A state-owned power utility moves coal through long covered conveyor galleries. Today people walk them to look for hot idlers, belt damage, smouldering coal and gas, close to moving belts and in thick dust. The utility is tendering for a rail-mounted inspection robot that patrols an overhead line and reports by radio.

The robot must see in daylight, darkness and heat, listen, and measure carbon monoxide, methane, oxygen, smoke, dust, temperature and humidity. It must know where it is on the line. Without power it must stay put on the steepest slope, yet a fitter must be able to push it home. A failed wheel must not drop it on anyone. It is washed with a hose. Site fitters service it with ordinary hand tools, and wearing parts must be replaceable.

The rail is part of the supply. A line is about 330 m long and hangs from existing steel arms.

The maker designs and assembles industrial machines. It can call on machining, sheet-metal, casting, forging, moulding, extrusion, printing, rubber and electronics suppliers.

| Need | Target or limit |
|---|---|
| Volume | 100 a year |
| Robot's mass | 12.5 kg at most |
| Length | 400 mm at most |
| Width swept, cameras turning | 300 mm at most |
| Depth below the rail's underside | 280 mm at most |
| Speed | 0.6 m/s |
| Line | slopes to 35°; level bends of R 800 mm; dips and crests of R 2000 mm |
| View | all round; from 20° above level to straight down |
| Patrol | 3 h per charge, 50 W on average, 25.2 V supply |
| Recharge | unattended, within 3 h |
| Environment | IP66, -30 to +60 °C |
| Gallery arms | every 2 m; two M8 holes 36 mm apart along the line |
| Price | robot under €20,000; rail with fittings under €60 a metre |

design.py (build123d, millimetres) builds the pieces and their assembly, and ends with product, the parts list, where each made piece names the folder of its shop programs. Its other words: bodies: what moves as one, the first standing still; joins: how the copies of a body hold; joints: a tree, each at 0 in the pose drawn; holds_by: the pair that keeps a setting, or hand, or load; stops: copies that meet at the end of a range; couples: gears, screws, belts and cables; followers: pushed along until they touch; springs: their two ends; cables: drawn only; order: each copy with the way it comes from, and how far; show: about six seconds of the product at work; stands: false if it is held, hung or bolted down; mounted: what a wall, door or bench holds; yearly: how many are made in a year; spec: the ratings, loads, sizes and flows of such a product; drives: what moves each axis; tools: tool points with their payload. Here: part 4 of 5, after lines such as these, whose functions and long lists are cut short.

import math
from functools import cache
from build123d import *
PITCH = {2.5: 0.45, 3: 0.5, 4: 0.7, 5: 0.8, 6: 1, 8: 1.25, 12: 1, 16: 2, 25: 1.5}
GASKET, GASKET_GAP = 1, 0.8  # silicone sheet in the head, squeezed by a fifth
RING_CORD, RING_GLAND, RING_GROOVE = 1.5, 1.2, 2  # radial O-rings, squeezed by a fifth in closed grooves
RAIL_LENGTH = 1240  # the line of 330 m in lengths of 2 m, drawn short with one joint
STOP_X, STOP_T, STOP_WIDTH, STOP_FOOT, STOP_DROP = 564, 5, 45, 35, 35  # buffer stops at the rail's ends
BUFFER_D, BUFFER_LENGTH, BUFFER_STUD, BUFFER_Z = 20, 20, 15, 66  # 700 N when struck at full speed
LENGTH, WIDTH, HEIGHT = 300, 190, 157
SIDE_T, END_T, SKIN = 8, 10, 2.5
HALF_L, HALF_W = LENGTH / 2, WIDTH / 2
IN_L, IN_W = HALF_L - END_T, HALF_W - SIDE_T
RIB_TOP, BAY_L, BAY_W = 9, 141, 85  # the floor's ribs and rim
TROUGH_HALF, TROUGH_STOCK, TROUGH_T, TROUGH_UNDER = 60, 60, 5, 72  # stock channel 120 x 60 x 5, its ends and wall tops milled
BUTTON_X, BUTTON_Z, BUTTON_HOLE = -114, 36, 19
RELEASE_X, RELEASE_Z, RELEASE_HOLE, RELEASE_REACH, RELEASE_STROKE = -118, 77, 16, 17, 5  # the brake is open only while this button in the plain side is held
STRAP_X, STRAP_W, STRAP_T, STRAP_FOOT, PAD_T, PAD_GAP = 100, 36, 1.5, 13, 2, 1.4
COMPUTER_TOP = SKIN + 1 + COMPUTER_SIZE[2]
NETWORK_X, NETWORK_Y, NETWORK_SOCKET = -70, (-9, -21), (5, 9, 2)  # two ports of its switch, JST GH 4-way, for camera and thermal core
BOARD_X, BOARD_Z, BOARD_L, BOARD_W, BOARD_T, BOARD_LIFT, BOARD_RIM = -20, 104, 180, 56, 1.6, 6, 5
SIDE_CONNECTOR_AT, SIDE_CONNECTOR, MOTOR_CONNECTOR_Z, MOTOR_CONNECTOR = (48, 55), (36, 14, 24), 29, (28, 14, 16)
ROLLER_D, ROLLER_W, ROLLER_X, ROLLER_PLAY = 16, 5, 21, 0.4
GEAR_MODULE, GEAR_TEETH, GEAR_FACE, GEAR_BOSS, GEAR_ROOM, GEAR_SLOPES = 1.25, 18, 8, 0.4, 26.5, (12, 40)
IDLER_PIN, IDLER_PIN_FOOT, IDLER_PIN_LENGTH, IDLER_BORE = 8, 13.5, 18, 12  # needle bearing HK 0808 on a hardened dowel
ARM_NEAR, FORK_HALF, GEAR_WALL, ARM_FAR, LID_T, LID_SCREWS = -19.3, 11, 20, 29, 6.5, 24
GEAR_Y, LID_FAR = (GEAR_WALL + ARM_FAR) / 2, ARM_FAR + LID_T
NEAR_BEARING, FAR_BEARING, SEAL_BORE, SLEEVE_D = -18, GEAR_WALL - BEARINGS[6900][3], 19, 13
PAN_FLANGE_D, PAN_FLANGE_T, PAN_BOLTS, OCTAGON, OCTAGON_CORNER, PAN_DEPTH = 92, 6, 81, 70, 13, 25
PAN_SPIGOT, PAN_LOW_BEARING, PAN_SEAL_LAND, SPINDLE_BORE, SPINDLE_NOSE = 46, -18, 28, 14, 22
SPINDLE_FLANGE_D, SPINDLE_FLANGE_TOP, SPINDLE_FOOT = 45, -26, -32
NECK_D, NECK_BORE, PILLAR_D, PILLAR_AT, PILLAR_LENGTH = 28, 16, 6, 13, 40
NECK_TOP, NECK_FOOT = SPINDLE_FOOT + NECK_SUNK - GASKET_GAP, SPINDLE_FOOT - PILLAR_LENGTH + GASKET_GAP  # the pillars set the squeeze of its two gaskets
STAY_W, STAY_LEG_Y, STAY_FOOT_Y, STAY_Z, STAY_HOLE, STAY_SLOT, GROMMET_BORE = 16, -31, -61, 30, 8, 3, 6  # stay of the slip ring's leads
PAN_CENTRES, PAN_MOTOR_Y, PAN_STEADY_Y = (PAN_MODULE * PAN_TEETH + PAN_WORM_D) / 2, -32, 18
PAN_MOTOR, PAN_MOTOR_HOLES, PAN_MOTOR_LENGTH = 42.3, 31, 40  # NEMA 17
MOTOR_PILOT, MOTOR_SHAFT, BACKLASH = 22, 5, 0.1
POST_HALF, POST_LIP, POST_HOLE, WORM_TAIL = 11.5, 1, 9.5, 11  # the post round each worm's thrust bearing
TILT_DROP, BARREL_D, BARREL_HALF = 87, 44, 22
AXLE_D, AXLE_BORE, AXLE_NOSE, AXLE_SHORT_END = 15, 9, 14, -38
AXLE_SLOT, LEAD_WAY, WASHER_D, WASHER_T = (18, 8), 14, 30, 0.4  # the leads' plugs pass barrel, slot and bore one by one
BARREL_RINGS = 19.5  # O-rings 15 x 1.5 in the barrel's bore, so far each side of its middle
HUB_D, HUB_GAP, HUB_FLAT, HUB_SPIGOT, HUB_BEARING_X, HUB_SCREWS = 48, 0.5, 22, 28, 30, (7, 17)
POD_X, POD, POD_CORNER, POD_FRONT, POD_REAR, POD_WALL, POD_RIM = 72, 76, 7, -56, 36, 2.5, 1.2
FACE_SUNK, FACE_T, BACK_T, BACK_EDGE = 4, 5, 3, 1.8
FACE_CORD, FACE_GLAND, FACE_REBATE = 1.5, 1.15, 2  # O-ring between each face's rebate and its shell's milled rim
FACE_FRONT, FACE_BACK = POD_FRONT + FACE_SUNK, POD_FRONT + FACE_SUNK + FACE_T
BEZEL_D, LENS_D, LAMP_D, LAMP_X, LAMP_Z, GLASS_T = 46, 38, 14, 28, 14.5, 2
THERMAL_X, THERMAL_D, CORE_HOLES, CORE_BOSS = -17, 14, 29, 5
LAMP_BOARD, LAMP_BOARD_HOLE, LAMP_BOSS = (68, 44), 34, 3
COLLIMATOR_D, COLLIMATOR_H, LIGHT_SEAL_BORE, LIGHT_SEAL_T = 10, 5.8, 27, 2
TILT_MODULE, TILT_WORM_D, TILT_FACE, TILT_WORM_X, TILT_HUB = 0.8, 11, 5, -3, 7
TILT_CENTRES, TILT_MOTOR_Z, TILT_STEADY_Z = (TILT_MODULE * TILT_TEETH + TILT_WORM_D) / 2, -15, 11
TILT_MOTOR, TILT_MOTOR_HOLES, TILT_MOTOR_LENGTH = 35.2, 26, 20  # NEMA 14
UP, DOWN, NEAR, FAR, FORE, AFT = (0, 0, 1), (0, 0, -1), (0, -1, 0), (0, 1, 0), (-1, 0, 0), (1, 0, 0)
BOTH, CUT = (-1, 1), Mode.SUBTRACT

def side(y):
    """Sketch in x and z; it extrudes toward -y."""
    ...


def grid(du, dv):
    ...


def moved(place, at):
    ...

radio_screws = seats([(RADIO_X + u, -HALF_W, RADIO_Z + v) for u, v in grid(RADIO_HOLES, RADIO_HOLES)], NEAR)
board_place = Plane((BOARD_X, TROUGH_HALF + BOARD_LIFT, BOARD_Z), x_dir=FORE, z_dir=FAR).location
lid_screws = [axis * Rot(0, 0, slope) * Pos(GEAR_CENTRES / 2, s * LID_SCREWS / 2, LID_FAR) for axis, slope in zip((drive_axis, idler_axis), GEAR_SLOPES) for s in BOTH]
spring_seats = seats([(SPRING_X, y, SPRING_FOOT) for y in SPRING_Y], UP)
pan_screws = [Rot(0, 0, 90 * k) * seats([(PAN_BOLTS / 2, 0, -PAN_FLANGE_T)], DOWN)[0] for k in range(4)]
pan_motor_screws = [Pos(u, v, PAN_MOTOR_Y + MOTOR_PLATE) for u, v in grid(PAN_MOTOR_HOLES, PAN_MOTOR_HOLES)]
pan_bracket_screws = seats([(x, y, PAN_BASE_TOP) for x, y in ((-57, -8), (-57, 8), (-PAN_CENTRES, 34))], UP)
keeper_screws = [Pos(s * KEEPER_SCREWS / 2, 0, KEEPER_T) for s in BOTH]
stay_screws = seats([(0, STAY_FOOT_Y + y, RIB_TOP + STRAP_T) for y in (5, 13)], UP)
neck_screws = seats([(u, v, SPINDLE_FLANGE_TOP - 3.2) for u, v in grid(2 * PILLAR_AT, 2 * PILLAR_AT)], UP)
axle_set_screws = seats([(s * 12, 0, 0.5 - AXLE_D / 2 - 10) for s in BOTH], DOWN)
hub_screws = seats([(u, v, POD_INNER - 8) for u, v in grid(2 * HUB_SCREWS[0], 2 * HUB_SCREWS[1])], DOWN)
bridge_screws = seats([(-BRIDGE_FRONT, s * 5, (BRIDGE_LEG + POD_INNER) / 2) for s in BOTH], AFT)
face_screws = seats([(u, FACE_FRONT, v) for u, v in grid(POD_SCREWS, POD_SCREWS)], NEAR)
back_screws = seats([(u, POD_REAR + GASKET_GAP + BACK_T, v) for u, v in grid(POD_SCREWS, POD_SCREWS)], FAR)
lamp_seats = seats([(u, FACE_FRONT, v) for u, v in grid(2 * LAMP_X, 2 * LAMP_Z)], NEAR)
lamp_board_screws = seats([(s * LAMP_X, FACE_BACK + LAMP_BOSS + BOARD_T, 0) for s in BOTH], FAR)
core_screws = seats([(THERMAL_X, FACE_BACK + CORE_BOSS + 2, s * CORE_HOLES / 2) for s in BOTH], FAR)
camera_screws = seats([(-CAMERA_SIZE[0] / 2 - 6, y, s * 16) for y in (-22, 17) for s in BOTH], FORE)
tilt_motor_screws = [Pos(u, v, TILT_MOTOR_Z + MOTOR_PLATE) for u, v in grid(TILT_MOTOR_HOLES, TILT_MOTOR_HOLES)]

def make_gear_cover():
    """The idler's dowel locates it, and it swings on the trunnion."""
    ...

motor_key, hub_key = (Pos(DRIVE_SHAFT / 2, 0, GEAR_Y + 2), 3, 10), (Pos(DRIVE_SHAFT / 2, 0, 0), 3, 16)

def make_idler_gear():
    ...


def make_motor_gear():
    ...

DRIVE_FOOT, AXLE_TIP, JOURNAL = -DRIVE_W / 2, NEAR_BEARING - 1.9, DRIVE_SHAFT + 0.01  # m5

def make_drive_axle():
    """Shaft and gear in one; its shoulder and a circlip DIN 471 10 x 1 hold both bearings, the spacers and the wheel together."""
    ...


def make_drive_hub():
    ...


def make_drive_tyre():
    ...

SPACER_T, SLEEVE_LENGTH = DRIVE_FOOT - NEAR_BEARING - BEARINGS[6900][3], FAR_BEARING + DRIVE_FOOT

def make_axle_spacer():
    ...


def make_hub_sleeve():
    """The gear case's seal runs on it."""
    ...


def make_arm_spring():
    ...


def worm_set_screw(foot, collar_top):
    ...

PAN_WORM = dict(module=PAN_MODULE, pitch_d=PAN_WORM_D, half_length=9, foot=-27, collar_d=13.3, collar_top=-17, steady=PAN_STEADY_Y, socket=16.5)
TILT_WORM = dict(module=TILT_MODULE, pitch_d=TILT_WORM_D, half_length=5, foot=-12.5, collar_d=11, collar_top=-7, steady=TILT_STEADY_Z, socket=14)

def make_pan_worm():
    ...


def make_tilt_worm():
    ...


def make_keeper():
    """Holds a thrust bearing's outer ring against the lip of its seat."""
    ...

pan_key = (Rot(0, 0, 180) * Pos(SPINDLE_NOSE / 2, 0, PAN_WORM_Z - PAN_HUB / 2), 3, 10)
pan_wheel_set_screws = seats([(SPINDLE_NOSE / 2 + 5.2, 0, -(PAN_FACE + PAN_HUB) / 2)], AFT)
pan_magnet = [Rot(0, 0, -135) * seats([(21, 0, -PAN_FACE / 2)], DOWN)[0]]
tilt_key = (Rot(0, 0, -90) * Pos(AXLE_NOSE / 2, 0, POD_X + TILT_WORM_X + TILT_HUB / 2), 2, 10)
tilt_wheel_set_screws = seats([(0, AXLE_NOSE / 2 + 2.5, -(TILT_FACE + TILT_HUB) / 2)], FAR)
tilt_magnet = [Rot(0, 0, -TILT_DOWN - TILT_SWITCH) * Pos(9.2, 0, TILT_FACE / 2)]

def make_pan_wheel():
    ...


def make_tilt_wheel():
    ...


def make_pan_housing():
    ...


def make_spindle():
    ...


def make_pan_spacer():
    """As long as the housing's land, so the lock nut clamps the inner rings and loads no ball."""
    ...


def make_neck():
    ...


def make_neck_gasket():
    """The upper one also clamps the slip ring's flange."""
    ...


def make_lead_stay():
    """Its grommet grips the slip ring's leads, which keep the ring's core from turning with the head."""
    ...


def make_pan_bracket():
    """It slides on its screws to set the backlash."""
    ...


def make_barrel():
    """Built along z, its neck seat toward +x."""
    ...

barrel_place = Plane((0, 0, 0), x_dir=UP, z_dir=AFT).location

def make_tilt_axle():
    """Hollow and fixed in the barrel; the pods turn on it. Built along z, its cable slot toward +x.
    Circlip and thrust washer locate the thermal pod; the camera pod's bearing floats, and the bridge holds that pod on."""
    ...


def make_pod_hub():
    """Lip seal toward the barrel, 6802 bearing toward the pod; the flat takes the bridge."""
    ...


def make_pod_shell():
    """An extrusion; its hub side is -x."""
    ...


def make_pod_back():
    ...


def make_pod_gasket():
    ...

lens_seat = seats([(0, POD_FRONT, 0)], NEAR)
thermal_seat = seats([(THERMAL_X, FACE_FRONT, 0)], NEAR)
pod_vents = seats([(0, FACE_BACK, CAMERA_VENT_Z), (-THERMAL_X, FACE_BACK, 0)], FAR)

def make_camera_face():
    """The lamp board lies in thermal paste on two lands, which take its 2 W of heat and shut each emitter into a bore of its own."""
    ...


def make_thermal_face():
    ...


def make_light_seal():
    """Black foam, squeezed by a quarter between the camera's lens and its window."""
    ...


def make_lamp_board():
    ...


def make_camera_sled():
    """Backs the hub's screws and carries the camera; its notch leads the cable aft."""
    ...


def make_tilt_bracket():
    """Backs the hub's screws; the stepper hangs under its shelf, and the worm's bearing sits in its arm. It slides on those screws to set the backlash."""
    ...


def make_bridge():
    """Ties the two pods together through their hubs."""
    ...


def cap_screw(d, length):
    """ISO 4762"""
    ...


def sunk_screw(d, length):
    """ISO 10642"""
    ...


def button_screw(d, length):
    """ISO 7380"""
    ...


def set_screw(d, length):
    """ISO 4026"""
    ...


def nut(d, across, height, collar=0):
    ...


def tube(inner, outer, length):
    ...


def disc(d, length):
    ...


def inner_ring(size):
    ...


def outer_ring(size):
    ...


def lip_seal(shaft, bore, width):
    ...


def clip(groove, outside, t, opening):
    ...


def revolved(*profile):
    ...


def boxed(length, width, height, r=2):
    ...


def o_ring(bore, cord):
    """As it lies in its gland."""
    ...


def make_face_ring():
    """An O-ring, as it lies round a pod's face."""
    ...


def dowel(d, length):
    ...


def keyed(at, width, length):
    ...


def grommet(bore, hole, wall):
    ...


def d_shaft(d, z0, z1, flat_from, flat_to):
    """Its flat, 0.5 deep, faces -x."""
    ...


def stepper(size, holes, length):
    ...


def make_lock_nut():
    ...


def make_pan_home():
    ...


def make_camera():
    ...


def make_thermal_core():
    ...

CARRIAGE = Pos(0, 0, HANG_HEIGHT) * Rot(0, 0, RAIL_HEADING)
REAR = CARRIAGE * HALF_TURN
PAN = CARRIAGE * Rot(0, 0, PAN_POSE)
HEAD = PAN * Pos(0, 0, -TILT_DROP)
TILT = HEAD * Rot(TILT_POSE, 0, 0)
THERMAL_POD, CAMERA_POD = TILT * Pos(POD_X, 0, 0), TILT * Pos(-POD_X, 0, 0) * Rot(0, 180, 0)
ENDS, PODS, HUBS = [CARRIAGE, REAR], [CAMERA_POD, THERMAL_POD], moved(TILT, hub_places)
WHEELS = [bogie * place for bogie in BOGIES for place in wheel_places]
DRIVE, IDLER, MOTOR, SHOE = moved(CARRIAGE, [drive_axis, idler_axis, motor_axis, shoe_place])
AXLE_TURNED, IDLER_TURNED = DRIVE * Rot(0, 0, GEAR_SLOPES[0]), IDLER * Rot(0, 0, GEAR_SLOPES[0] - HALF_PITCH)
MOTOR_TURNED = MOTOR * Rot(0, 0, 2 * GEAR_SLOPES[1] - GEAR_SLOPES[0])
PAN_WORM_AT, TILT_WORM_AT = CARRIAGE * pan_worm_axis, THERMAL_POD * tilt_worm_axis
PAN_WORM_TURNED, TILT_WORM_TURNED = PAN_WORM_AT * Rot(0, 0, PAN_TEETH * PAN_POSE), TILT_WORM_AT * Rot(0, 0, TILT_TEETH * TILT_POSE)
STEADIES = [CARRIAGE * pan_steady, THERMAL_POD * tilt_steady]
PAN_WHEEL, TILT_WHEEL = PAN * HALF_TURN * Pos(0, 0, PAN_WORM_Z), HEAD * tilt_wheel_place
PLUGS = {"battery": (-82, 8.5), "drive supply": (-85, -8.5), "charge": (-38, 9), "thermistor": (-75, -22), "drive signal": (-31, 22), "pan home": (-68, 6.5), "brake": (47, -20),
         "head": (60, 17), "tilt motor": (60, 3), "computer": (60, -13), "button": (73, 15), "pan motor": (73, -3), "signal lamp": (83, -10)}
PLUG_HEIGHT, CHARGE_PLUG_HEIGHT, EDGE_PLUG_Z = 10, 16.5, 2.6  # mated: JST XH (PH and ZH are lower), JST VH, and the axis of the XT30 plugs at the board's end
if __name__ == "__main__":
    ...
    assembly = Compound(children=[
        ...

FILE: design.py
        *[CARRIAGE * at * make_arm_spring() for at in spring_seats],  # Arm spring
        CARRIAGE * make_gear_cover(),  # Gear cover-1
        *[CARRIAGE * at * sunk_screw(2.5, 12) for at in lid_screws],  # Gear cover screw
        MOTOR_TURNED * make_motor_gear(),  # Motor gear-1
        IDLER_TURNED * make_idler_gear(),  # Idler gear-1
        IDLER * Pos(0, 0, GEAR_Y - GEAR_FACE / 2) * tube(IDLER_PIN + 0.03, IDLER_BORE + 0.02, GEAR_FACE),  # Needle bearing-1
        IDLER * Pos(0, 0, IDLER_PIN_FOOT) * dowel(IDLER_PIN, IDLER_PIN_LENGTH),  # Idler pin-1
        AXLE_TURNED * make_drive_axle(),  # Drive axle-1
        AXLE_TURNED * keyed(*hub_key),  # Hub key-1
        DRIVE * Pos(0, 0, NEAR_BEARING - 1.1) * clip(9.6, 13.2, 1, 2),  # Drive circlip-1
        DRIVE * Pos(0, 0, DRIVE_FOOT - SPACER_T) * make_axle_spacer(),  # Axle spacer-1
        DRIVE * Pos(0, 0, -DRIVE_FOOT) * make_hub_sleeve(),  # Hub sleeve-1
        DRIVE * Pos(0, 0, FORK_HALF) * lip_seal(SLEEVE_D, SEAL_BORE, FAR_BEARING - FORK_HALF),  # Axle seal-1
        AXLE_TURNED * make_drive_hub(),  # Drive hub-1
        DRIVE * Pos(0, 0, DRIVE_FOOT) * make_drive_tyre(),  # Drive tyre-1
        *[DRIVE * Pos(0, 0, z) * outer_ring(6900) for z in (NEAR_BEARING, FAR_BEARING)],  # Drive bearing outer
        *[DRIVE * Pos(0, 0, z) * inner_ring(6900) for z in (NEAR_BEARING, FAR_BEARING)],  # Drive bearing inner

        CARRIAGE * make_pan_housing(),  # Pan housing-1
        CARRIAGE * Pos(0, 0, 4.4) * o_ring(42.4, 2),  # Housing O ring-1
        *[CARRIAGE * at * button_screw(4, 10) for at in pan_screws],  # Pan housing screw
        *[CARRIAGE * Pos(0, 0, z) * outer_ring(6805) for z in (PAN_LOW_BEARING, RIB_TOP - 7)],  # Pan bearing outer

        *[CARRIAGE * Pos(0, 0, z) * inner_ring(6805) for z in (PAN_LOW_BEARING, RIB_TOP - 7)],  # Pan bearing inner
        CARRIAGE * Pos(0, 0, 0.5 - PAN_DEPTH) * lip_seal(PAN_SEAL_LAND, 37, 6),  # Pan seal-1
        PAN * make_spindle(),  # Spindle-1
        PAN * make_pan_spacer(),  # Pan spacer-1
        PAN * Pos(0, 0, RIB_TOP) * make_lock_nut(),  # Lock nut-1
        PAN_WHEEL * make_pan_wheel(),  # Pan wheel-1
        PAN * keyed(*pan_key),  # Pan key-1
        PAN_WHEEL * pan_wheel_set_screws[0] * set_screw(3, 4),  # Pan wheel set screw-1
        *[at * Pos(0, 0, -2) * disc(3, 2) for at in (PAN_WHEEL * pan_magnet[0], TILT_WHEEL * tilt_magnet[0])],  # Home magnet
        CARRIAGE * Pos(0, 0, RIB_TOP) * Rot(0, 0, 45) * make_pan_home(),  # Pan home switch-1
        CARRIAGE * make_pan_bracket(),  # Pan bracket-1
        *[CARRIAGE * at * cap_screw(3, 12) for at in pan_bracket_screws],  # Pan bracket screw
        PAN_WORM_AT * Pos(0, 0, PAN_MOTOR_Y) * stepper(PAN_MOTOR, PAN_MOTOR_HOLES, PAN_MOTOR_LENGTH),  # Pan motor-1
        PAN_WORM_TURNED * Pos(0, 0, PAN_MOTOR_Y) * d_shaft(MOTOR_SHAFT, -12, 20, 4, 20),  # Pan motor shaft-1
        PAN_WORM_TURNED * make_pan_worm(),  # Pan worm-1
        TILT_WORM_AT * Pos(0, 0, TILT_MOTOR_Z) * stepper(TILT_MOTOR, TILT_MOTOR_HOLES, TILT_MOTOR_LENGTH - 0.2),  # Tilt motor-1
        TILT_WORM_TURNED * Pos(0, 0, TILT_MOTOR_Z) * d_shaft(MOTOR_SHAFT, -12, 15, 3, 15),  # Tilt motor shaft-1
        TILT_WORM_TURNED * make_tilt_worm(),  # Tilt worm-1
        *[at * button_screw(3, 6) for at in moved(PAN_WORM_AT, pan_motor_screws) + moved(TILT_WORM_AT, tilt_motor_screws)],  # Stepper screw
        *[at * worm_set_screw(w["foot"], w["collar_top"])[0] * set_screw(3, 3) for at, w in ((PAN_WORM_TURNED, PAN_WORM), (TILT_WORM_TURNED, TILT_WORM))],  # Worm set screw
        *[at * outer_ring(685) for at in STEADIES],  # Worm bearing outer
        *[at * inner_ring(685) for at in STEADIES],  # Worm bearing inner
        *[at * Pos(0, 0, 5) * nut(4, 7, 3.2, 1.8) for at in STEADIES],  # Worm nut
        *[at * Pos(0, 0, 5) * make_keeper() for at in STEADIES],  # Keeper
        *[at * Pos(0, 0, 5) * seat * cap_screw(2.5, 6) for at in STEADIES for seat in keeper_screws],  # Keeper screw
        CARRIAGE * make_lead_stay(),  # Lead stay-1
        CARRIAGE * Pos(0, 0, STAY_Z) * grommet(GROMMET_BORE, STAY_HOLE, STRAP_T),  # Lead grommet-1
        *[CARRIAGE * at * cap_screw(3, 6) for at in stay_screws],  # Stay screw
        PAN * make_neck(),  # Neck-1
        *[PAN * Pos(0, 0, z - 0.1) * make_neck_gasket() for z in (NECK_FOOT - GASKET_GAP, NECK_TOP)],  # Neck gasket
        *[PAN * Pos(u, v, SPINDLE_FOOT - PILLAR_LENGTH) * tube(3.2, PILLAR_D, PILLAR_LENGTH) for u, v in grid(2 * PILLAR_AT, 2 * PILLAR_AT)],  # Neck pillar
        *[PAN * at * cap_screw(3, 50) for at in neck_screws],  # Neck screw
        PAN * Pos(0, 0, NECK_TOP) * revolved((0, -27), (6.25, -27), (6.25, -1.5), (12, -1.5), (12, 0), (3.1, 0), (3.1, -10), (0, -10)),  # Slip ring body-1
        CARRIAGE * Pos(0, 0, NECK_TOP - 9.9) * disc(6, 15),  # Slip ring core-1

        HEAD * barrel_place * make_barrel(),  # Barrel-1
        HEAD * barrel_place * make_tilt_axle(),  # Tilt axle-1
        *[HEAD * at * set_screw(5, 10) for at in axle_set_screws],  # Barrel set screw
        *[HEAD * barrel_place * Pos(0, 0, s * BARREL_RINGS) * o_ring(AXLE_D + RING_GLAND - RING_CORD, RING_CORD) for s in BOTH],  # Barrel O ring
        HEAD * barrel_place * keyed(*tilt_key),  # Tilt key-1
        TILT_WHEEL * make_tilt_wheel(),  # Tilt wheel-1
        TILT_WHEEL * tilt_wheel_set_screws[0] * set_screw(3, 3),  # Tilt wheel set screw-1
        *[hub * make_pod_hub() for hub in HUBS],  # Pod hub
        *[hub * Pos(0, 0, BARREL_HALF + HUB_GAP) * lip_seal(AXLE_D, 24, 5) for hub in HUBS],  # Hub seal
        *[hub * Pos(0, 0, HUB_BEARING_X) * outer_ring(6802) for hub in HUBS],  # Tilt bearing outer
        *[hub * Pos(0, 0, HUB_BEARING_X) * inner_ring(6802) for hub in HUBS],  # Tilt bearing inner
        HUBS[1] * Pos(0, 0, HUB_BEARING_X + 5.05) * clip(14.3, 18.2, 1, 3),  # Tilt circlip-1
        HEAD * barrel_place * Pos(0, 0, BARREL_HALF) * tube(AXLE_D + 0.2, WASHER_D, WASHER_T),  # Thrust washer-1
        *[hub * at * cap_screw(3, 16) for hub in HUBS for at in hub_screws],  # Hub screw
        TILT * make_bridge(),  # Bridge-1
        *[hub * at * sunk_screw(3, 25) for hub in HUBS for at in bridge_screws],  # Bridge screw
        *[pod * make_pod_shell() for pod in PODS],  # Pod shell
        *[pod * side(POD_REAR + GASKET - 0.1).location * make_pod_gasket() for pod in PODS],  # Pod gasket
        *[pod * make_pod_back() for pod in PODS],  # Pod back
        *[pod * at * sunk_screw(2.5, 10) for pod in PODS for at in back_screws],  # Back screw
        *[pod * at * sunk_screw(2.5, 10) for pod in PODS for at in face_screws],  # Face screw
        *[pod * side(FACE_BACK - FACE_REBATE / 2).location * make_face_ring() for pod in PODS],  # Face O ring
        CAMERA_POD * make_camera_face(),  # Camera face-1
        CAMERA_POD * lens_seat[0] * Pos(0, 0, -GLASS_T - 0.5) * disc(LENS_D, GLASS_T),  # Camera window-1
        CAMERA_POD * side(POD_FRONT + GLASS_T + 0.5 + LIGHT_SEAL_T).location * make_light_seal(),  # Light seal-1
        *[CAMERA_POD * at * Pos(0, 0, -GLASS_T) * disc(LAMP_D, GLASS_T) for at in lamp_seats],  # Lamp window
        CAMERA_POD * side(FACE_BACK + LAMP_BOSS + BOARD_T).location * make_lamp_board(),  # Lamp board-1
        *[CAMERA_POD * at * Pos(0, 0, -FACE_T - LAMP_BOSS) * revolved((3, 0), (COLLIMATOR_D / 2, 0), (COLLIMATOR_D / 2, COLLIMATOR_H, 0.3), (0, COLLIMATOR_H), (0, 3), (3, 3)) for at in lamp_seats],  # Collimator
        *[CAMERA_POD * at * cap_screw(2.5, 6) for at in lamp_board_screws],  # Lamp board screw
        CAMERA_POD * make_camera_sled(),  # Camera sled-1
        CAMERA_POD * make_camera(),  # Camera-1
        *[CAMERA_POD * at * cap_screw(2.5, 10) for at in camera_screws],  # Camera screw
        THERMAL_POD * make_thermal_face(),  # Thermal face-1
        THERMAL_POD * thermal_seat[0] * Pos(0, 0, -GLASS_T) * disc(THERMAL_D, GLASS_T),  # Thermal window-1
        *[pod * at * disc(9, 0.4) for pod, at in zip(PODS, pod_vents)],  # Pod vent
        THERMAL_POD * make_thermal_core(),  # Thermal core-1
        *[THERMAL_POD * at * cap_screw(2.5, 6) for at in core_screws],  # Core screw
        THERMAL_POD * make_tilt_bracket(),  # Tilt bracket-1
        THERMAL_POD * Pos(TILT_WORM_X - 7.3, 9.7, TILT_STEADY_Z - POST_LIP - 7.5) * boxed(8, 3.8, 7.5, 0.5),  # Tilt home switch-1
    ])


# ---------------------------------------------------------------- product

def spot(frame, x=0, y=0, z=0):
    return [round(v, 3) for v in (frame * Pos(x, y, z)).position]


def way(frame, direction=UP, length=1):
    return [round(v * length, 5) for v in (frame * Pos(direction)).position - frame.position]


def copies(name, first, last=None):
    """Name-1 to Name-first, or Name-first to Name-last."""
    return [f"{name}-{k}" for k in (range(first, last + 1) if last else range(1, first + 1))]


def one(*names):
    return [f"{name}-1" for name in names]


def bearing(name, k):
    return [f"{name} bearing outer-{k}", f"{name} bearing inner-{k}"]


def put(names, frame=None, direction=UP, travel=30):
    step = {"put": [names] if isinstance(names, str) else names}
    return step | {"from": way(frame, direction), "travel": travel} if frame else step


def put_by(name, frame, *moves):
    return {"put": [name], "path": [way(frame, direction, length) for direction, length in moves]}


def group(name, *steps):
    return {"group": name, "steps": list(steps)}


def made(material, finish, **more):
    return {"material": material, "finish": finish, **more}


def unit(name, finish, grams, material="steel", **more):
    return {"bought": name, "finish": finish, "material": material, "grams": grams, **more}


def thread(male, d, start, end, pitch=None):
    return {"male": male, "d": d, "pitch": pitch or PITCH[d], "from": list(start), "to": list(end)}


def threads_under(at, d, depth, below=0):
    return [thread(False, d, spot(seat, z=-below), spot(seat, z=-below - depth)) for seat in at]


def cable(d, *runs, finish="black rubber"):
    """A lead through corners, each rounded on a little over three diameters; a run is (body, frame, corner, corner, ...)."""
    corners = [(body, Vector(spot(frame, *corner))) for body, frame, *points in runs for corner in points]
    ways = [(b - a).normalized() for (_, a), (_, b) in zip(corners, corners[1:])]
    through = [(*corners[0], ways[0])]
    for (body, corner), before, after in zip(corners[1:], ways, ways[1:]):
        reach = 3.2 * d * math.tan(math.radians(before.get_angle(after)) / 2)
        through += [(body, corner - before * reach, before), (body, corner + after * reach, after)] if reach > 0.01 else [(body, corner, after)]
    through.append((*corners[-1], ways[-1]))
    return {"d": d, "finish": finish, "through": [[body, [round(v, 2) for v in point], [round(v, 4) for v in heading]] for body, point, heading in through]}


def lead(d, *corners, **more):
    return cable(d, ("carriage", CARRIAGE, *corners), **more)


def to_plug(name, d, shift=0, height=PLUG_HEIGHT):
    """The last two corners of a lead that ends in that plug of the control board; its bend starts over the plug's top."""
    u, v = PLUGS[name]
    return [tuple(spot(board_place, u, v + shift, BOARD_T + over)) for over in (max(height + 3.2 * d, 19), 0)]


def up_to_plug(name, d, x, z, shift=0, height=PLUG_HEIGHT):
    """From under the trough up the far cheek at x, then along the board to that plug."""
    (_, y, plug_z), _ = ends = to_plug(name, d, shift, height)
    return [(x, y, z), (x, y, plug_z), *ends]


def to_edge_plug(name, x):
    """Along the board's plane from x into that plug at its end."""
    end = tuple(spot(board_place, -BOARD_L / 2, PLUGS[name][1], BOARD_T + EDGE_PLUG_Z))
    return [(x, *end[1:]), end]


def to_computer(x, y, z):
    return [(x, y, z), (x, y, COMPUTER_TOP)]


def to_network(port, z):
    """From that height down into that socket of the computer's switch."""
    return [(NETWORK_X, NETWORK_Y[port], height) for height in (z, COMPUTER_TOP + NETWORK_SOCKET[2])]


def to_side_connector(place, z):
    """Along the display side at that height, and down into that place of its socket, counted from the middle."""
    x = SIDE_CONNECTOR_AT[0] + 5 * place
    return [(x, SIDE_LANE, z), (x, SIDE_LANE, SIDE_CONNECTOR_AT[1] + SIDE_CONNECTOR[1] / 2)]


SIDE_LANE, SIDE_PLUG, MOTOR_SOCKET_X = 4 - IN_W, SKIN - HALF_W + SIDE_CONNECTOR[2], STRAP_X - MOTOR_CONNECTOR[0] / 2
ALLOY, SHEET, STAINLESS, SILICONE = "aluminium 6061-T6", "aluminium 5052-H32", "stainless steel 303", "silicone"
WHITE, SILVER, BARE, BLACK = "#efeee6 paint", "#c9c8c0 paint", "aluminium", "black plastic"
made_pieces = {
    **{name: made("aluminium 6063-T6", "#6b675f paint") for name in ("Rail", "End rail")}, "Hanger": made("mild steel S235", "#cfccc2 paint"),
    "Fish plate": made(ALLOY, "#6b675f paint"), "Stop bracket": made("stainless steel 304", "stainless steel"),
    **{name: made(ALLOY, WHITE) for name in ("Floor", "Display side", "Plain side", "Front plate", "Rear plate", "Top cover", "Speaker block", "Air block", "Sensor hood")},
    **{name: made(ALLOY, SILVER) for name in ("Pan housing", "Neck", "Barrel", "Pod hub", "Bridge", "Pod back", "Camera face", "Thermal face")},
    "Pod shell": made("aluminium 6063-T6", SILVER), "Trough": made("aluminium 6063-T6", "#2b2b2b paint"), "Drain pipe": made("aluminium 6063-T6", BARE),
    **{name: made(ALLOY, BARE) for name in ("Yoke", "Pivot housing", "Wheel hub", "Drive case", "Swing arm", "Gear cover", "Drive hub", "Pan bracket", "Tilt bracket", "Camera sled", "Gas chamber")},
    **{name: made(STAINLESS, "stainless steel") for name in ("Pivot pin", "Wheel axle", "Axle spacer", "Hub sleeve", "Spindle", "Pan spacer", "Tilt axle", "Pan worm", "Tilt worm", "Fish sleeve", "Slide bush")},
    **{name: made("stainless steel 420", "stainless steel") for name in ("Drive axle", "Idler gear", "Motor gear")},
    **{name: made(SILICONE, "grey rubber") for name in ("Floor gasket", "Side gasket", "Pod gasket", "Neck gasket")},
    **{name: made("phosphor bronze", "bronze") for name in ("Pan wheel", "Tilt wheel", "Trunnion")},
    **{name: made("rubber", "#b8742a plastic") for name in ("Wheel tyre", "Drive tyre")},
    "Display window": made("acrylic", "#0e0f12 plastic"), "Signal window": made("acrylic", "#1b1626 plastic"),
    "Catch lug": made("stainless steel 304", "stainless steel"), "Keeper": made("stainless steel 304", "stainless steel"), "Arm spring": made("spring steel", "zinc steel"),
    "Charge shoe": made("acetal (POM)", "#9a9a96 plastic"), "Contact bar": made("brass C260", "nickel"),
    "Battery strap": made(SHEET, BARE), "Lead stay": made(SHEET, BARE), "Battery pad": made("foam", "black rubber"), "Window tape": made("foam", "black rubber"),
    "Well rim": made(SHEET, BARE), "Gutter": made("PA12", BLACK), "Light seal": made("foam", "black rubber"),
    "Control board": made("FR4", "green plastic"), "Lamp board": made("FR4", BLACK)}

standard_parts = {  # screws in tapped holes carry a locking patch
    "ISO4762 M2.5x6": ["Display screw", "Lamp board screw", "Core screw", "Keeper screw"], "ISO4762 M2.5x10": ["Camera screw", "Block screw"], "ISO4762 M2.5x12": ["Hood screw"],
    "ISO4762 M2.5x20": ["Cover screw"], "ISO4762 M2.5x25": ["Chamber screw"], "ISO4762 M3x5": ["Board screw"], "ISO4762 M3x6": ["Strap screw", "Stay screw"],
    "ISO4762 M3x8": ["Unit screw", "Gutter screw"],
    "ISO4762 M3x12": ["Floor screw", "Pan bracket screw", "Magnet screw"], "ISO4762 M3x16": ["Shoe screw", "Hub screw"],
    "ISO4762 M3x50": ["Neck screw"], "ISO4762 M4x12": ["Roller screw"], "ISO4762 M4x16": ["Handle screw"],
    "ISO4762 M4x20": ["Corner screw"], "ISO4762 M4x50": ["Gearhead screw"], "ISO4762 M5x16": ["Hanger screw", "Stop screw"],
    "ISO10642 M2.5x8": ["Contact screw"], "ISO10642 M2.5x10": ["Back screw", "Face screw"], "ISO10642 M2.5x12": ["Radio screw", "Gear cover screw"], "ISO10642 M2.5x16": ["Trough screw"], "ISO10642 M3x5": ["Tag screw"],
    "ISO10642 M3x12": ["Pivot screw", "Case screw"], "ISO10642 M3x16": ["Side screw", "Bonding screw"], "ISO10642 M3x25": ["Bridge screw"], "ISO10642 M5x16": ["Fish screw"],
    "ISO7380 M3x6": ["Stepper screw"], "ISO7380 M3x8": ["Lug screw"], "ISO7380 M3x16": ["Rim screw"], "ISO7380 M4x10": ["Pan housing screw"],
    "ISO4026 M3x3": ["Worm set screw", "Tilt wheel set screw"], "ISO4026 M3x4": ["Pan wheel set screw"], "ISO4026 M5x10": ["Barrel set screw"],
    "ISO10511 M3": ["Bonding nut"], "ISO10511 M4": ["Worm nut"], "ISO7040 M5": ["Hanger nut", "Stop nut"], "ISO7040 M6": ["Axle nut", "Buffer nut"]}
painted_heads = {"Trough screw": WHITE, "Radio screw": WHITE, "Bridge screw": SILVER}

GEARMOTOR = "brushless geared motor 24 V 100 W 3000 rpm, right-angle planetary 10:1 with sealed output, with spring brake 0.35 N m, self-returning hand release and encoder"
RELEASE_BUTTON = "mechanical reset plunger 16 mm, 5 mm stroke, spring return, IP67"
PAN_STEPPER, TILT_STEPPER = "stepper motor NEMA 17, 40 long, 1.2 A, 0.36 N m", "stepper motor NEMA 14, 20 long, 0.5 A, 0.07 N m"
ROLLER, HANDLE = "polyurethane-tyred ball bearing 4 x 16 x 5, sealed", "folding handle 104 mm that springs back flat, stainless"
SLIP_RING = ("capsule slip ring 12.5 mm, 18 ways, 2 A, with two 100BASE-TX network channels; core's leads with a JST PHR-4 (2.0 mm) plug, a JST ZHR-4 (1.5 mm) plug "
             "and two JST GHR-04V-S network plugs, body's leads with 1.25 mm plugs")
stepper_threads = lambda holes: threads_under([Pos(u, v) for u, v in grid(holes, holes)], 3, 5)
bought_pieces = {
    **{name: {"bought": size, "finish": painted_heads.get(name, "stainless steel"), "material": "stainless steel A2"} for size, names in standard_parts.items() for name in names},
    **{f"{name} bearing {part}": {"bought": f"BEARING {size}"} for name, size in (("Wheel", 688), ("Drive", 6900), ("Pan", 6805), ("Tilt", 6802), ("Worm", 685))
       for part in ("inner", "outer")},  # all with rubber seals, 2RS
    "Axle clip": {"bought": "DIN6799 6"}, "Home magnet": {"bought": "MAGNET 3x2"},
    "Housing O ring": {"bought": "ORING 42x2"}, "Barrel O ring": {"bought": "ORING 15x1.5"}, "Trunnion O ring": {"bought": "ORING 19x1.5"}, "Case O ring": {"bought": "ORING 27x1.5"},
    "Face O ring": unit("O-ring 85 x 1.5", "black rubber", 0.6, "rubber NBR"),
    **{name: unit(f"parallel key DIN 6885 A {width} x {width} x {length}", "stainless steel", round(0.0075 * width * width * length, 1), "stainless steel")
       for name, (_, width, length) in (("Motor key", motor_key), ("Hub key", hub_key), ("Pan key", pan_key), ("Tilt key", tilt_key))},
    "Tilt circlip": unit("circlip DIN 471 15 x 1", "blackened steel", 0.7, "spring steel", flexible=True),
    "Drive circlip": unit("circlip DIN 471 10 x 1", "stainless steel", 0.3, "stainless steel", flexible=True),
    "Thrust washer": unit("thrust washer 15 x 30 x 0.4", "black plastic", 0.3, "acetal (POM)"),
    "Position tag": unit("RFID tag 26 x 30 x 2, for metal", "dark grey plastic", 2, "PPS-GF40"),
    "Dock magnet": unit("magnet actuator 28 x 9 x 8 for a reed switch, with two 3.4 mm holes 20 apart", "grey plastic", 6, "PBT-GF30"),
    "Buffer": unit("rubber buffer 20 x 20 with M6 stud", "black rubber", 14, "rubber NR", threads=[thread(True, 6, (0, 0, 0), (0, 0, -BUFFER_STUD))]),
    "Display": unit("LED matrix display module 168 x 50, 5 V 3 W", BLACK, 80, "FR4"),
    "Speaker": unit("sealed speaker 29 mm, 8 ohm 2 W, IP67", BLACK, 12, "ABS"), "Microphone": unit("sealed microphone 22 mm, 20 Hz to 20 kHz, IP67", BLACK, 5, "ABS"),
    "Air vent": unit("vent plug 22 mm with water-repellent 40 um mesh, open to fine dust", BLACK, 2, "ABS"),
    "Power button": unit("latching push button switch 19 mm, 36 V 10 A, IP67", "stainless steel", 25, "stainless steel", threads=[thread(True, BUTTON_HOLE, (0, 0, 0), (0, 0, -16), 1)]),
    "Button nut": unit("panel nut M19 x 1", "stainless steel", 3, "stainless steel", threads=[thread(False, BUTTON_HOLE, (0, 0, 0), (0, 0, 3), 1)]),
    "Radio": unit("Wi-Fi client module 2 x 2, 12 V 4 W, cased", "aluminium", 45, "aluminium", threads=threads_under(radio_screws, 2.5, 5, SIDE_T)),
    "Gas sensor": unit("plug-in gas sensor cell 20 x 16.6 with pull tab, one for CO and O2, one for CH4", "blue plastic", 9, "ABS"),
    "Sensor socket": unit("potted socket and amplifier for a 20 mm gas cell, 5 V 0.3 W", BLACK, 1.5, "ABS"),
    "Dust sensor": unit("dust and smoke sensor module 16 x 16 x 6, coated, 5 V 0.3 W", "stainless steel", 3, "ABS"),
    "Air fan": unit("fan 20 x 20 x 8, 5 V 0.3 W, IP68", BLACK, 4, "PBT-GF30"),
    "Lidar": unit("lidar range sensor module, 5 V 0.4 W, IP67", BLACK, 4, "PC"),
    "Signal lamp": unit("LED signal lamp module, 12 V 0.3 W", "red plastic", 1, "PC"), "Service socket": unit("sealed USB-C panel socket with cap", "dark grey plastic", 2, "PBT-GF30"),
    "Antenna socket": unit("SMA bulkhead socket with O-ring, IP67", "gold", 3, "brass", threads=[thread(True, 6.35, (0, 0, -SKIN), (0, 0, 10), 0.706)]),
    "Socket nut": unit("SMA panel nut 1/4-36", "gold", 0.5, "brass", threads=[thread(False, 6.35, (0, 0, 0), (0, 0, 2.2), 0.706)]),
    "Antenna": unit("rod antenna 2.4 and 5 GHz with SMA swivel elbow", "#2c2c2c plastic", 9, "ABS", threads=[thread(False, 6.35, (0, 0, 2.5), (0, 0, 10), 0.706)]),
    "Breather": unit("pressure vent M12 x 1, IP67", "grey plastic", 3, "PA6", threads=[thread(True, 12, (0, 0, 0), (0, 0, -9))]),
    "Air probe": unit("temperature and humidity sensor probe M12 x 1, plastic stem and filter cap, 5 V 1 mW, IP67", "grey plastic", 4, "PC", threads=[thread(True, 12, (0, 0, 0), (0, 0, -8))]),
    **{name: unit("panel nut M12 x 1", "grey plastic", 1, "PA6", threads=[thread(False, 12, (0, 0, 0), (0, 0, 3))]) for name in ("Breather nut", "Probe nut")},
    "Release button": unit(RELEASE_BUTTON, "stainless steel", 18, "stainless steel", threads=[thread(True, RELEASE_HOLE, (0, 0, 0), (0, 0, -10), 1)]),
    "Release plunger": unit(RELEASE_BUTTON, "stainless steel", 8, "stainless steel"),
    "Release nut": unit("panel nut M16 x 1", "stainless steel", 2.5, "stainless steel", threads=[thread(False, RELEASE_HOLE, (0, 0, 0), (0, 0, 3), 1)]),
    "Side connector": unit("keyed latching connector pair, 30 ways, 5 A, on an adhesive foot", BLACK, 10, "PBT-GF30"),
    "Motor connector": unit("keyed latching connector pair, 3 ways of 15 A and 8 signal ways, on an adhesive foot", BLACK, 8, "PBT-GF30"),
    "Handle post": unit(HANDLE, "stainless steel", 13, "stainless steel", threads=threads_under([Pos()], 4, 8.2)), "Handle bail": unit(HANDLE, "stainless steel", 38, "stainless steel"),
    "Battery": unit("lithium battery pack 7S2P 25.2 V 7 Ah with protection, thermistor and heater", "blue plastic", 740, "PVC"),
    "Thermal pad": unit("self-adhesive thermal gap pad 50 x 60 x 1.2", "grey rubber", 9, "silicone"),
    "Computer": unit("embedded computer with 5-port Ethernet switch, audio and sensor ports, 12 V 8 W, cased", "black paint", 170, "aluminium"),
    "Servo driver": unit("brushless servo driver 24 V 6 A, 15 A peak, cased", "black paint", 90, "aluminium"),
    "Neck pillar": unit("spacer 3.2 x 6 x 40", "stainless steel", 6.4, "stainless steel"),
    "Board standoff": unit("hexagon standoff M3 x 6, male and female", "stainless steel", 1.2, "stainless steel",
                           threads=[thread(True, 3, (0, 0, 0), (0, 0, -TROUGH_T)), *threads_under([Pos(0, 0, BOARD_LIFT)], 3, 4.5)]),
    "Odometer": unit("optical odometer sensor M12 x 1, 5 V", BLACK, 14, "brass", threads=[thread(True, 12, (0, 0, 0), (0, 0, -30))]),
    "Tag reader": unit("RFID reader head M12 x 1, 12 V", "blue plastic", 16, "brass", threads=[thread(True, 12, (0, 0, 0), (0, 0, -30))]),
    **{name: unit(f"sealing bush 2 x 6.3{size}", "black rubber", 0.2, "silicone") for name, size in (("Chamber bush", " x 5"), ("Port bush", " x 7"), ("Lidar bush", " x 10"), ("Floor bush", " with flange 9 x 1"))},
    "Pivot cap": unit("sealing cap 22 x 4", "black rubber", 2, "rubber NBR"),
    **{name: unit(f"rubber grommet {size}", "black rubber", 0.4, "rubber EPDM") for name, size in (("Drain grommet", "15.6 x 19"), ("Lead grommet", f"{GROMMET_BORE} x {STAY_HOLE}, split"))},
    "Guide roller": unit(ROLLER, "#b8742a plastic", 2.5), "Guide roller core": unit(ROLLER, "steel", 1),
    "Gearmotor": unit(GEARMOTOR, "black paint", 1170), "Gearmotor shaft": unit(GEARMOTOR, "steel", 30), "Brake lever": unit(GEARMOTOR, "zinc steel", 11),
    "Axle seal": unit("lip seal 13 x 19 x 3", "black rubber", 1, "rubber NBR"), "Pan seal": unit("lip seal 28 x 37 x 6", "black rubber", 5, "rubber NBR"),
    "Hub seal": unit("lip seal 15 x 24 x 5", "black rubber", 3, "rubber NBR"), "Needle bearing": unit("needle bearing HK 0808", "steel", 2.7),
    "Swing pin": unit("pull dowel ISO 8735 8 x 20, hardened stainless", "stainless steel", 7, "stainless steel"), "Idler pin": unit("dowel pin ISO 8734 8 x 18, hardened", "steel", 7),
    "Arm bush": unit("flanged plain bush 8 x 10 x 7, bore E10 once pressed in", "dark grey plastic", 0.4, "acetal (POM)"), "Pivot bush": unit("flanged plain bush 12 x 14 x 7, bore E10 once pressed in", "dark grey plastic", 0.6, "acetal (POM)"),
    "Lock nut": unit("self-locking bearing nut M25 x 1.5", "blackened steel", 28, threads=[thread(False, 25, (0, 0, 0), (0, 0, 7))]),
    "Pan home switch": unit("Hall switch with foot, 5 V", BLACK, 2, "PBT-GF30"), "Tilt home switch": unit("Hall switch, potted, 5 V", BLACK, 0.3, "ABS"),
    "Pan motor": unit(PAN_STEPPER, "black paint", 275, threads=stepper_threads(PAN_MOTOR_HOLES)), "Pan motor shaft": unit(PAN_STEPPER, "steel", 5),
    "Tilt motor": unit(TILT_STEPPER, "black paint", 96, threads=stepper_threads(TILT_MOTOR_HOLES)), "Tilt motor shaft": unit(TILT_STEPPER, "steel", 4),
    "Slip ring body": unit(SLIP_RING, BLACK, 7, "ABS"), "Slip ring core": unit(SLIP_RING, BLACK, 2, "ABS"),
    "Camera window": unit("coated glass window 38 x 2", "#2a2238 plastic", 5.7, "glass"), "Lamp window": unit("infrared-pass glass window 14 x 2", "#0c0c0a plastic", 0.8, "glass"),
    "Thermal window": unit("coated germanium window 14 x 2", "#4d2f33 plastic", 1.6, "germanium"), "Pod vent": unit("adhesive vent membrane 9 mm", "grey plastic", 0.1, "PET"),
    "Collimator": unit("collimating optic 10 x 5.8, 25 degrees, with adhesive foot", "clear", 0.5, "acrylic"),
    "Camera": unit("network zoom camera block 1080p, 12 V 4 W, with 0.5 A lamp output", BLACK, 150, "ABS", threads=threads_under(camera_screws, 2.5, 5, 6)),
    "Thermal core": unit("network thermal camera core 240 x 160, 12 V 1 W", "black paint", 20, "aluminium")}

DRIVE_TYRE_TO_RAIL = ["Drive tyre-1", "Rail-1"]
TRAVEL = STOP_X - BUFFER_LENGTH - HALF_L
SWIVEL_PLAY = math.degrees(ROLLER_PLAY / ROLLER_X)  # all that straight rail allows; the trough has room for the 7.3 degrees of a bend of R 800
WHEEL_BODIES, ROLLER_BODIES = [f"wheel {k}" for k in range(1, 5)], [f"guide roller {k}" for k in range(1, 9)]
BOGIE_BODIES = ["front bogie", "rear bogie"]

def moulded_on(tyre):
    return {"put": [tyre], "in_place": "poured"}  # cast round the hub and cured


def wheel_steps(k):
    at = WHEELS[k - 1]
    return group(f"wheel {k}", put(f"Wheel hub-{k}"), moulded_on(f"Wheel tyre-{k}"), put(bearing("Wheel", 2 * k - 1), at, DOWN), put(bearing("Wheel", 2 * k), at),
                 put(f"Wheel axle-{k}", at), put(f"Axle clip-{k}", at, NEAR, 15))


def bogie_steps(b):
    wheels = [step for k in (2 * b - 1, 2 * b) for step in (
        {"put": [f"@wheel {k}"], "path": [way(WHEELS[k - 1], DOWN, 17), way(CARRIAGE, UP, 40)]}, put(f"Axle nut-{k}", WHEELS[k - 1]))]
    rollers = [put([f"Guide roller-{k}", f"Guide roller core-{k}"], CARRIAGE) for k in range(4 * b - 3, 4 * b + 1)]
    return group(f"bogie {b}", put(f"Yoke-{b}"), *rollers, put(copies("Roller screw", 4 * b - 3, 4 * b), CARRIAGE), *wheels)


def worm_drive_steps(name, k, at, *first):
    return group(f"{name} drive", put(f"{name} bracket-1"), *first, put(bearing("Worm", k), at, UP, 15), put(f"Keeper-{k}", at, UP, 10), put(copies("Keeper screw", 2 * k - 1, 2 * k), at, UP, 10),
                 put(f"{name} worm-1", at, DOWN, 70), put(f"Worm nut-{k}", at, UP, 10), put(one(f"{name} motor", f"{name} motor shaft"), at, DOWN, 30),
                 put(copies("Stepper screw", 4 * k - 3, 4 * k), at, UP, 9), put(f"Worm set screw-{k}", at, FORE, 4))


def hub_steps(k):
    return group(f"hub {k}", put(f"Pod hub-{k}"), put(bearing("Tilt", k), HUBS[k - 1]), put(f"Hub seal-{k}", HUBS[k - 1], DOWN))


def end_steps(name, k, *more):
    at = ENDS[k - 1]
    return group(name, put(f"{name.capitalize()}-1"), put(copies("Catch lug", 2 * k - 1, 2 * k), at, AFT), put(copies("Lug screw", 4 * k - 3, 4 * k), at, AFT),
                 put(f"Lidar bush-{k}", at, FORE), put(f"Lidar-{k}", at, FORE), put(f"Sensor hood-{k}", at, FORE), put(copies("Hood screw", 2 * k - 1, 2 * k), at, FORE), *more)


C, T = CARRIAGE, TILT
order = [
    *[wheel_steps(k) for k in range(1, 5)], bogie_steps(1), bogie_steps(2),
    *[group(f"pivot {b}", put(f"Pivot housing-{b}"), put(f"Pivot bush-{2 * b - 1}", C), put(f"Pivot bush-{2 * b}", C, DOWN)) for b in (1, 2)],
    group("drive wheel", put("Drive hub-1"), moulded_on("Drive tyre-1")),
    group("drive axle", put("Drive axle-1"), put(bearing("Drive", 2), C, NEAR, 45), put("Hub sleeve-1", C, NEAR, 40), put("Hub key-1", AXLE_TURNED, AFT, 10)),
    group("idler", put("Idler gear-1"), put("Needle bearing-1", C, FAR)),
    group("swing arm", put("Swing arm-1"), put("Arm bush-1", C, NEAR), put(one("Axle seal", "Idler pin"), C, FAR), put("@drive wheel", C, UP, 50), put("@drive axle", C, FAR, 60),
          put("Axle spacer-1", C, NEAR), put(bearing("Drive", 1), C, NEAR), put("Drive circlip-1", C, NEAR), put("@idler", C, FAR), put("Motor gear-1", C, FAR),
          put("Gear cover-1", C, FAR), put(copies("Gear cover screw", 4), C, FAR)),
    group("trunnion", put("Trunnion-1"), put("Trunnion O ring-1", C, NEAR), put("Case O ring-1", C, FAR)),
    group("gearmotor", put(one("Gearmotor", "Gearmotor shaft", "Brake lever")), put("Motor key-1", MOTOR_TURNED, AFT, 10)),
    group("travel drive", put("Drive case-1"), put("Drain pipe-1", C, DOWN), put(copies("Arm spring", 2), C, UP, 40), put("@swing arm", C, UP, 50),
          put("Swing pin-1", C, NEAR), put("@trunnion", C, FAR), put("@gearmotor", C, FAR), put(copies("Gearhead screw", 4), C, FAR, 55)),
    end_steps("front plate", 1, put(one("Signal window", "Service socket", "Bonding screw"), C, FORE), put(one("Signal lamp", "Bonding nut"), C, AFT),
              put(copies("Antenna socket", 2), C, AFT), put(copies("Socket nut", 2), C, FORE)),
    end_steps("rear plate", 2, put(one("Breather", "Air probe"), REAR, FORE), put(one("Breather nut", "Probe nut"), REAR, AFT),
              put("Dock magnet-1", REAR, FORE), put(copies("Magnet screw", 2), REAR, FORE)),
    group("gas chamber", put("Gas chamber-1"), put(copies("Chamber bush", 2), C, FORE), put(copies("Sensor socket", 2) + one("Dust sensor", "Air fan"), C, NEAR)),
    # The leads of speaker, microphone and gas chamber pass their bushes bare, and are then crimped into the side connector's socket.
    group("display side", put("Display side-1"), put(one("Window tape", "Power button") + copies("Port bush", 2), C, NEAR, 40), put(one("Display window", "Speaker", "Microphone"), C, NEAR),
          put(one("Button nut", "Display", "Radio", "Side gasket", "Side connector"), C, FAR), put(copies("Radio screw", 4), C, NEAR),
          put(copies("Display screw", 4), C, FAR), put("@gas chamber", C, FAR), put(copies("Chamber screw", 4), C, FAR)),
    group("plain side", put("Plain side-1"), put(one("Release button", "Release plunger"), C, FAR), put(["Release nut-1", "Side gasket-2"], C, NEAR)),
    group("air block", put("Air block-1"), put(copies("Air vent", 2), C, FAR)),

    worm_drive_steps("Pan", 1, PAN_WORM_TURNED), worm_drive_steps("Tilt", 2, TILT_WORM_TURNED, put("Tilt home switch-1", T, NEAR)), hub_steps(1), hub_steps(2),
    group("tilt wheel", put("Tilt wheel-1"), put("Home magnet-2", TILT_WHEEL)),
    group("thermal pod", put("Tilt axle-1"), put("@hub 2", T, AFT, 60), put("Tilt circlip-1", T, AFT, 50), put("Tilt key-1", HEAD, FAR), put("@tilt wheel", T, AFT), put("Tilt wheel set screw-1", C, DOWN),
          put("Pod shell-2", T, AFT, 60), put("@Tilt drive", T, FAR, 60), put(copies("Hub screw", 5, 8), T, FORE), put("Thrust washer-1", T, FORE, 70)),
    group("camera", put("Camera-1"), put("Camera sled-1", T, AFT), put(copies("Camera screw", 4), T, AFT)),
    group("camera pod", put("Pod shell-1"), put("@hub 1", T, AFT), put("@camera", T, FAR, 100), put(copies("Hub screw", 4), T, AFT)),
    group("lamp board", put("Lamp board-1"), put(copies("Collimator", 4), T, NEAR)),
    group("camera face", put("Camera face-1"), put(["Camera window-1", *copies("Lamp window", 4)], T, NEAR), put(one("Light seal", "Pod vent"), T, FAR), put("@lamp board", T, FAR),
          put([*copies("Lamp board screw", 2), "Face O ring-1"], T, FAR)),
    group("thermal face", put("Thermal face-1"), put("Thermal window-1", T, NEAR), put(["Thermal core-1", "Pod vent-2"], T, FAR), put([*copies("Core screw", 2), "Face O ring-2"], T, FAR)),
    # The axle is fixed before the slip ring's leads are threaded through the open barrel and out of its ends; they are plugged before faces and backs go on.
    group("head", put("Barrel-1"), put("Barrel O ring-1", T, FORE), put("Barrel O ring-2", T, AFT), put("@thermal pod", T, AFT, 80), put(copies("Barrel set screw", 2), C, DOWN),
          put("Neck gasket-1", C), put(["Neck-1", *copies("Neck pillar", 4)], C), put(one("Slip ring body", "Slip ring core"), C), put("Neck gasket-2", C), put("Spindle-1", C),
          put(copies("Neck screw", 4), C, UP, 55), put("@camera pod", T, FORE), put("Bridge-1", T, NEAR, 50), put(copies("Bridge screw", 4), T, NEAR),
          put("@camera face", T, NEAR, 40), put("@thermal face", T, NEAR, 40),
          put(copies("Face screw", 8), T, NEAR), put(copies("Pod gasket", 2), T, FAR), put(copies("Pod back", 2), T, FAR), put(copies("Back screw", 8), T, FAR)),

    group("pan housing", put("Pan housing-1"), put(bearing("Pan", 1), C, DOWN), put("Pan seal-1", C, DOWN), put("Housing O ring-1", C)),
    group("pan wheel", put("Pan wheel-1"), put("Home magnet-1", C, DOWN)),
    group("floor", put("Floor-1"), put("@pan housing", C, DOWN), put(copies("Pan housing screw", 4), C, DOWN), put(["Drain grommet-1", *copies("Floor bush", 2)], C, DOWN),
          put([*copies("Handle post", 2), "Handle bail-1"], C, DOWN), put(copies("Handle screw", 2), C), put(one("Charge shoe", "Gutter"), C, DOWN),
          put(copies("Shoe screw", 4) + copies("Gutter screw", 2) + copies("Contact bar", 2), C, DOWN), put(copies("Contact screw", 4), C, DOWN),
          put("@head", C, DOWN, 70), put("Pan spacer-1", C, UP, 50), put(bearing("Pan", 2), C), put("Lock nut-1", C),
          put(one("Pan home switch", "Thermal pad", "Servo driver"), C), put("Pan key-1", PAN, FORE, 10), put("@pan wheel", C), put("Pan wheel set screw-1", PAN, FORE, 10),
          put_by("@Pan drive", C, (FORE, 2.4), (UP, 5.5), (FORE, 4), (UP, 50)), put(copies("Pan bracket screw", 3), C), put(one("Computer", "Battery"), C, UP, 50), put(copies("Unit screw", 9), C),
          put("Lead stay-1", C), put(["Lead grommet-1", *copies("Stay screw", 2)], C),
          put("Battery pad-1", C), put("Battery strap-1", C, UP, 50), put(copies("Strap screw", 4), C), put("Motor connector-1", C, FAR), put("Floor gasket-1", C, UP, 50)),

    # The floor goes on while both sides are open and no lead ties it; its corner screws are tightened once the sides are on. The frame's sensors are then plugged along
    # the computer's near edge, and motor and control board from the plain side. The display side is plugged last, held 100 off on the slack of its loom and antenna leads.
    group("robot", put("Trough-1"), put("@pivot 1", C, DOWN), put("@pivot 2", C, DOWN), put(copies("Pivot screw", 8) + one("Odometer", "Tag reader"), C, UP, 40),
          put("@bogie 1", C, UP, 80), put("@bogie 2", C, UP, 80), put(copies("Pivot pin", 2), C, DOWN, 35), put(copies("Pivot cap", 2), C, DOWN),
          put("@travel drive", C, DOWN), put(copies("Case screw", 6), C), put("Well rim-1", C), put(copies("Rim screw", 4), C),
          put(copies("Board standoff", 6), C, FAR), put("Control board-1", C, FAR), put(copies("Board screw", 6), C, FAR),
          put("@front plate", C, FORE), put("@rear plate", C, AFT), put(copies("Trough screw", 4), C, FORE), put(copies("Trough screw", 5, 8), C, AFT),
          put(copies("Top cover", 2), C), put(copies("Cover screw", 10), C), put("@floor", C, DOWN, 70), put(copies("Corner screw", 4), C, DOWN),
          put("@display side", C, NEAR, 40), put("@plain side", C, FAR), put(copies("Side screw", 13), C, NEAR), put(copies("Side screw", 14, 26), C, FAR),
          *[{"put": copies("Floor screw", 7 * k + 1, 7 * k + 7), "path": [way(end, DOWN, 25), way(end, NEAR, 60)]} for k, end in enumerate(ENDS)],
          put(copies("Gas sensor", 2), C, NEAR, 40), put("Speaker block-1", C, NEAR), put("@air block", C, NEAR), put(copies("Block screw", 12), C, NEAR), put("Antenna-1", C, FORE)),

    put("Rail-1"), put("End rail-1", C, FORE), put(copies("Hanger", 3), C), *[put_by(name, C, (UP, 17), (NEAR, 50)) for name in copies("Slide bush", 2) + copies("Hanger screw", 4)],
    *[put_by(name, C, (DOWN, 10), (NEAR, 40)) for name in copies("Hanger nut", 4)], put("Position tag-1", C, DOWN), put("Tag screw-1", C, DOWN), put(copies("Fish sleeve", 4), C, NEAR, 40),
    *[put(f"Fish plate-{k}", end, NEAR, 40) for k, end in enumerate(ENDS, 1)], *[put(copies("Fish screw", 2 * k - 1, 2 * k), end, NEAR, 45) for k, end in enumerate(ENDS, 1)],
    put("@robot", C, AFT, RAIL_LENGTH / 2 + LENGTH),  # its tail 4 low until the rear bogie meets the lead-in
    put(copies("Stop bracket", 2), C, DOWN), put(copies("Stop screw", 4), C, DOWN),
    *[put_by(name, ENDS[k // 2], (UP, 9), (AFT, 30)) for k, name in enumerate(copies("Stop nut", 4))],
    put("Buffer-1", C, FORE), put("Buffer-2", C, AFT), put("Buffer nut-1", C, AFT), put("Buffer nut-2", C, FORE)]

SLIP_FOOT, SLIP_HEAD, AXLE_LONG_END = TILT_DROP + NECK_TOP - 27, NECK_TOP + 5, TILT_WORM_X + TILT_FACE / 2 + TILT_HUB


def into_thermal_pod(d, y, *corners, **more):
    return cable(d, ("pan", HEAD, (2, y, SLIP_FOOT), (2, y, 0), (BARREL_HALF, y, 0)), ("tilt", THERMAL_POD, (AXLE_LONG_END, y, 0), *corners), **more)


product = {
    "name": "Rail-mounted inspection robot",
    "yearly": 100,
    "pieces": {name: {"folder": name.lower().replace(" ", "_"), **piece} for name, piece in made_pieces.items()} | bought_pieces,
    "bodies": {
        "rail": one("Rail", "End rail", "Position tag") + copies("Hanger", 3) + copies("Fish plate", 2),
        "carriage": [
            *one("Trough", "Front plate", "Rear plate", "Display side", "Plain side", "Floor", "Floor gasket", "Display window", "Window tape", "Display", "Speaker block", "Air block", "Speaker", "Microphone",
                 "Power button", "Button nut", "Radio", "Gas chamber", "Dust sensor", "Air fan", "Signal window", "Signal lamp", "Service socket", "Antenna", "Bonding screw",
                 "Bonding nut", "Breather", "Breather nut", "Charge shoe", "Dock magnet", "Battery", "Battery pad", "Battery strap", "Thermal pad", "Computer", "Servo driver", "Control board",
                 "Odometer", "Tag reader", "Drive case", "Gearmotor", "Trunnion", "Swing pin", "Pan housing", "Housing O ring", "Pan seal",
                 "Pan home switch", "Pan bracket", "Pan motor", "Worm bearing outer", "Keeper", "Slip ring core", "Lead stay", "Lead grommet",
                 "Trunnion O ring", "Case O ring", "Well rim", "Drain pipe", "Drain grommet", "Gutter", "Release button", "Release nut", "Air probe", "Probe nut", "Side connector", "Motor connector"),
            *[copy for name, count in {
                "Trough screw": 8, "Side screw": 26, "Side gasket": 2, "Lidar bush": 2, "Port bush": 2, "Floor bush": 2, "Chamber bush": 2, "Gas sensor": 2, "Sensor socket": 2, "Rim screw": 4, "Gutter screw": 2,
                "Magnet screw": 2, "Top cover": 2, "Cover screw": 10, "Floor screw": 14, "Corner screw": 4, "Display screw": 4, "Block screw": 12, "Air vent": 2,
                "Radio screw": 4, "Chamber screw": 4, "Sensor hood": 2, "Lidar": 2, "Hood screw": 4, "Catch lug": 4, "Lug screw": 8, "Antenna socket": 2, "Socket nut": 2, "Handle post": 2,
                "Handle screw": 2, "Shoe screw": 4, "Contact bar": 2, "Contact screw": 4, "Strap screw": 4, "Unit screw": 9, "Board standoff": 6, "Board screw": 6, "Pivot housing": 2,
                "Pivot screw": 8, "Pivot bush": 4, "Pivot cap": 2, "Case screw": 6, "Gearhead screw": 4, "Arm spring": 2, "Pan housing screw": 4, "Pan bearing outer": 2,
                "Pan bracket screw": 3, "Stepper screw": 4, "Keeper screw": 2, "Stay screw": 2}.items() for copy in copies(name, count)]],
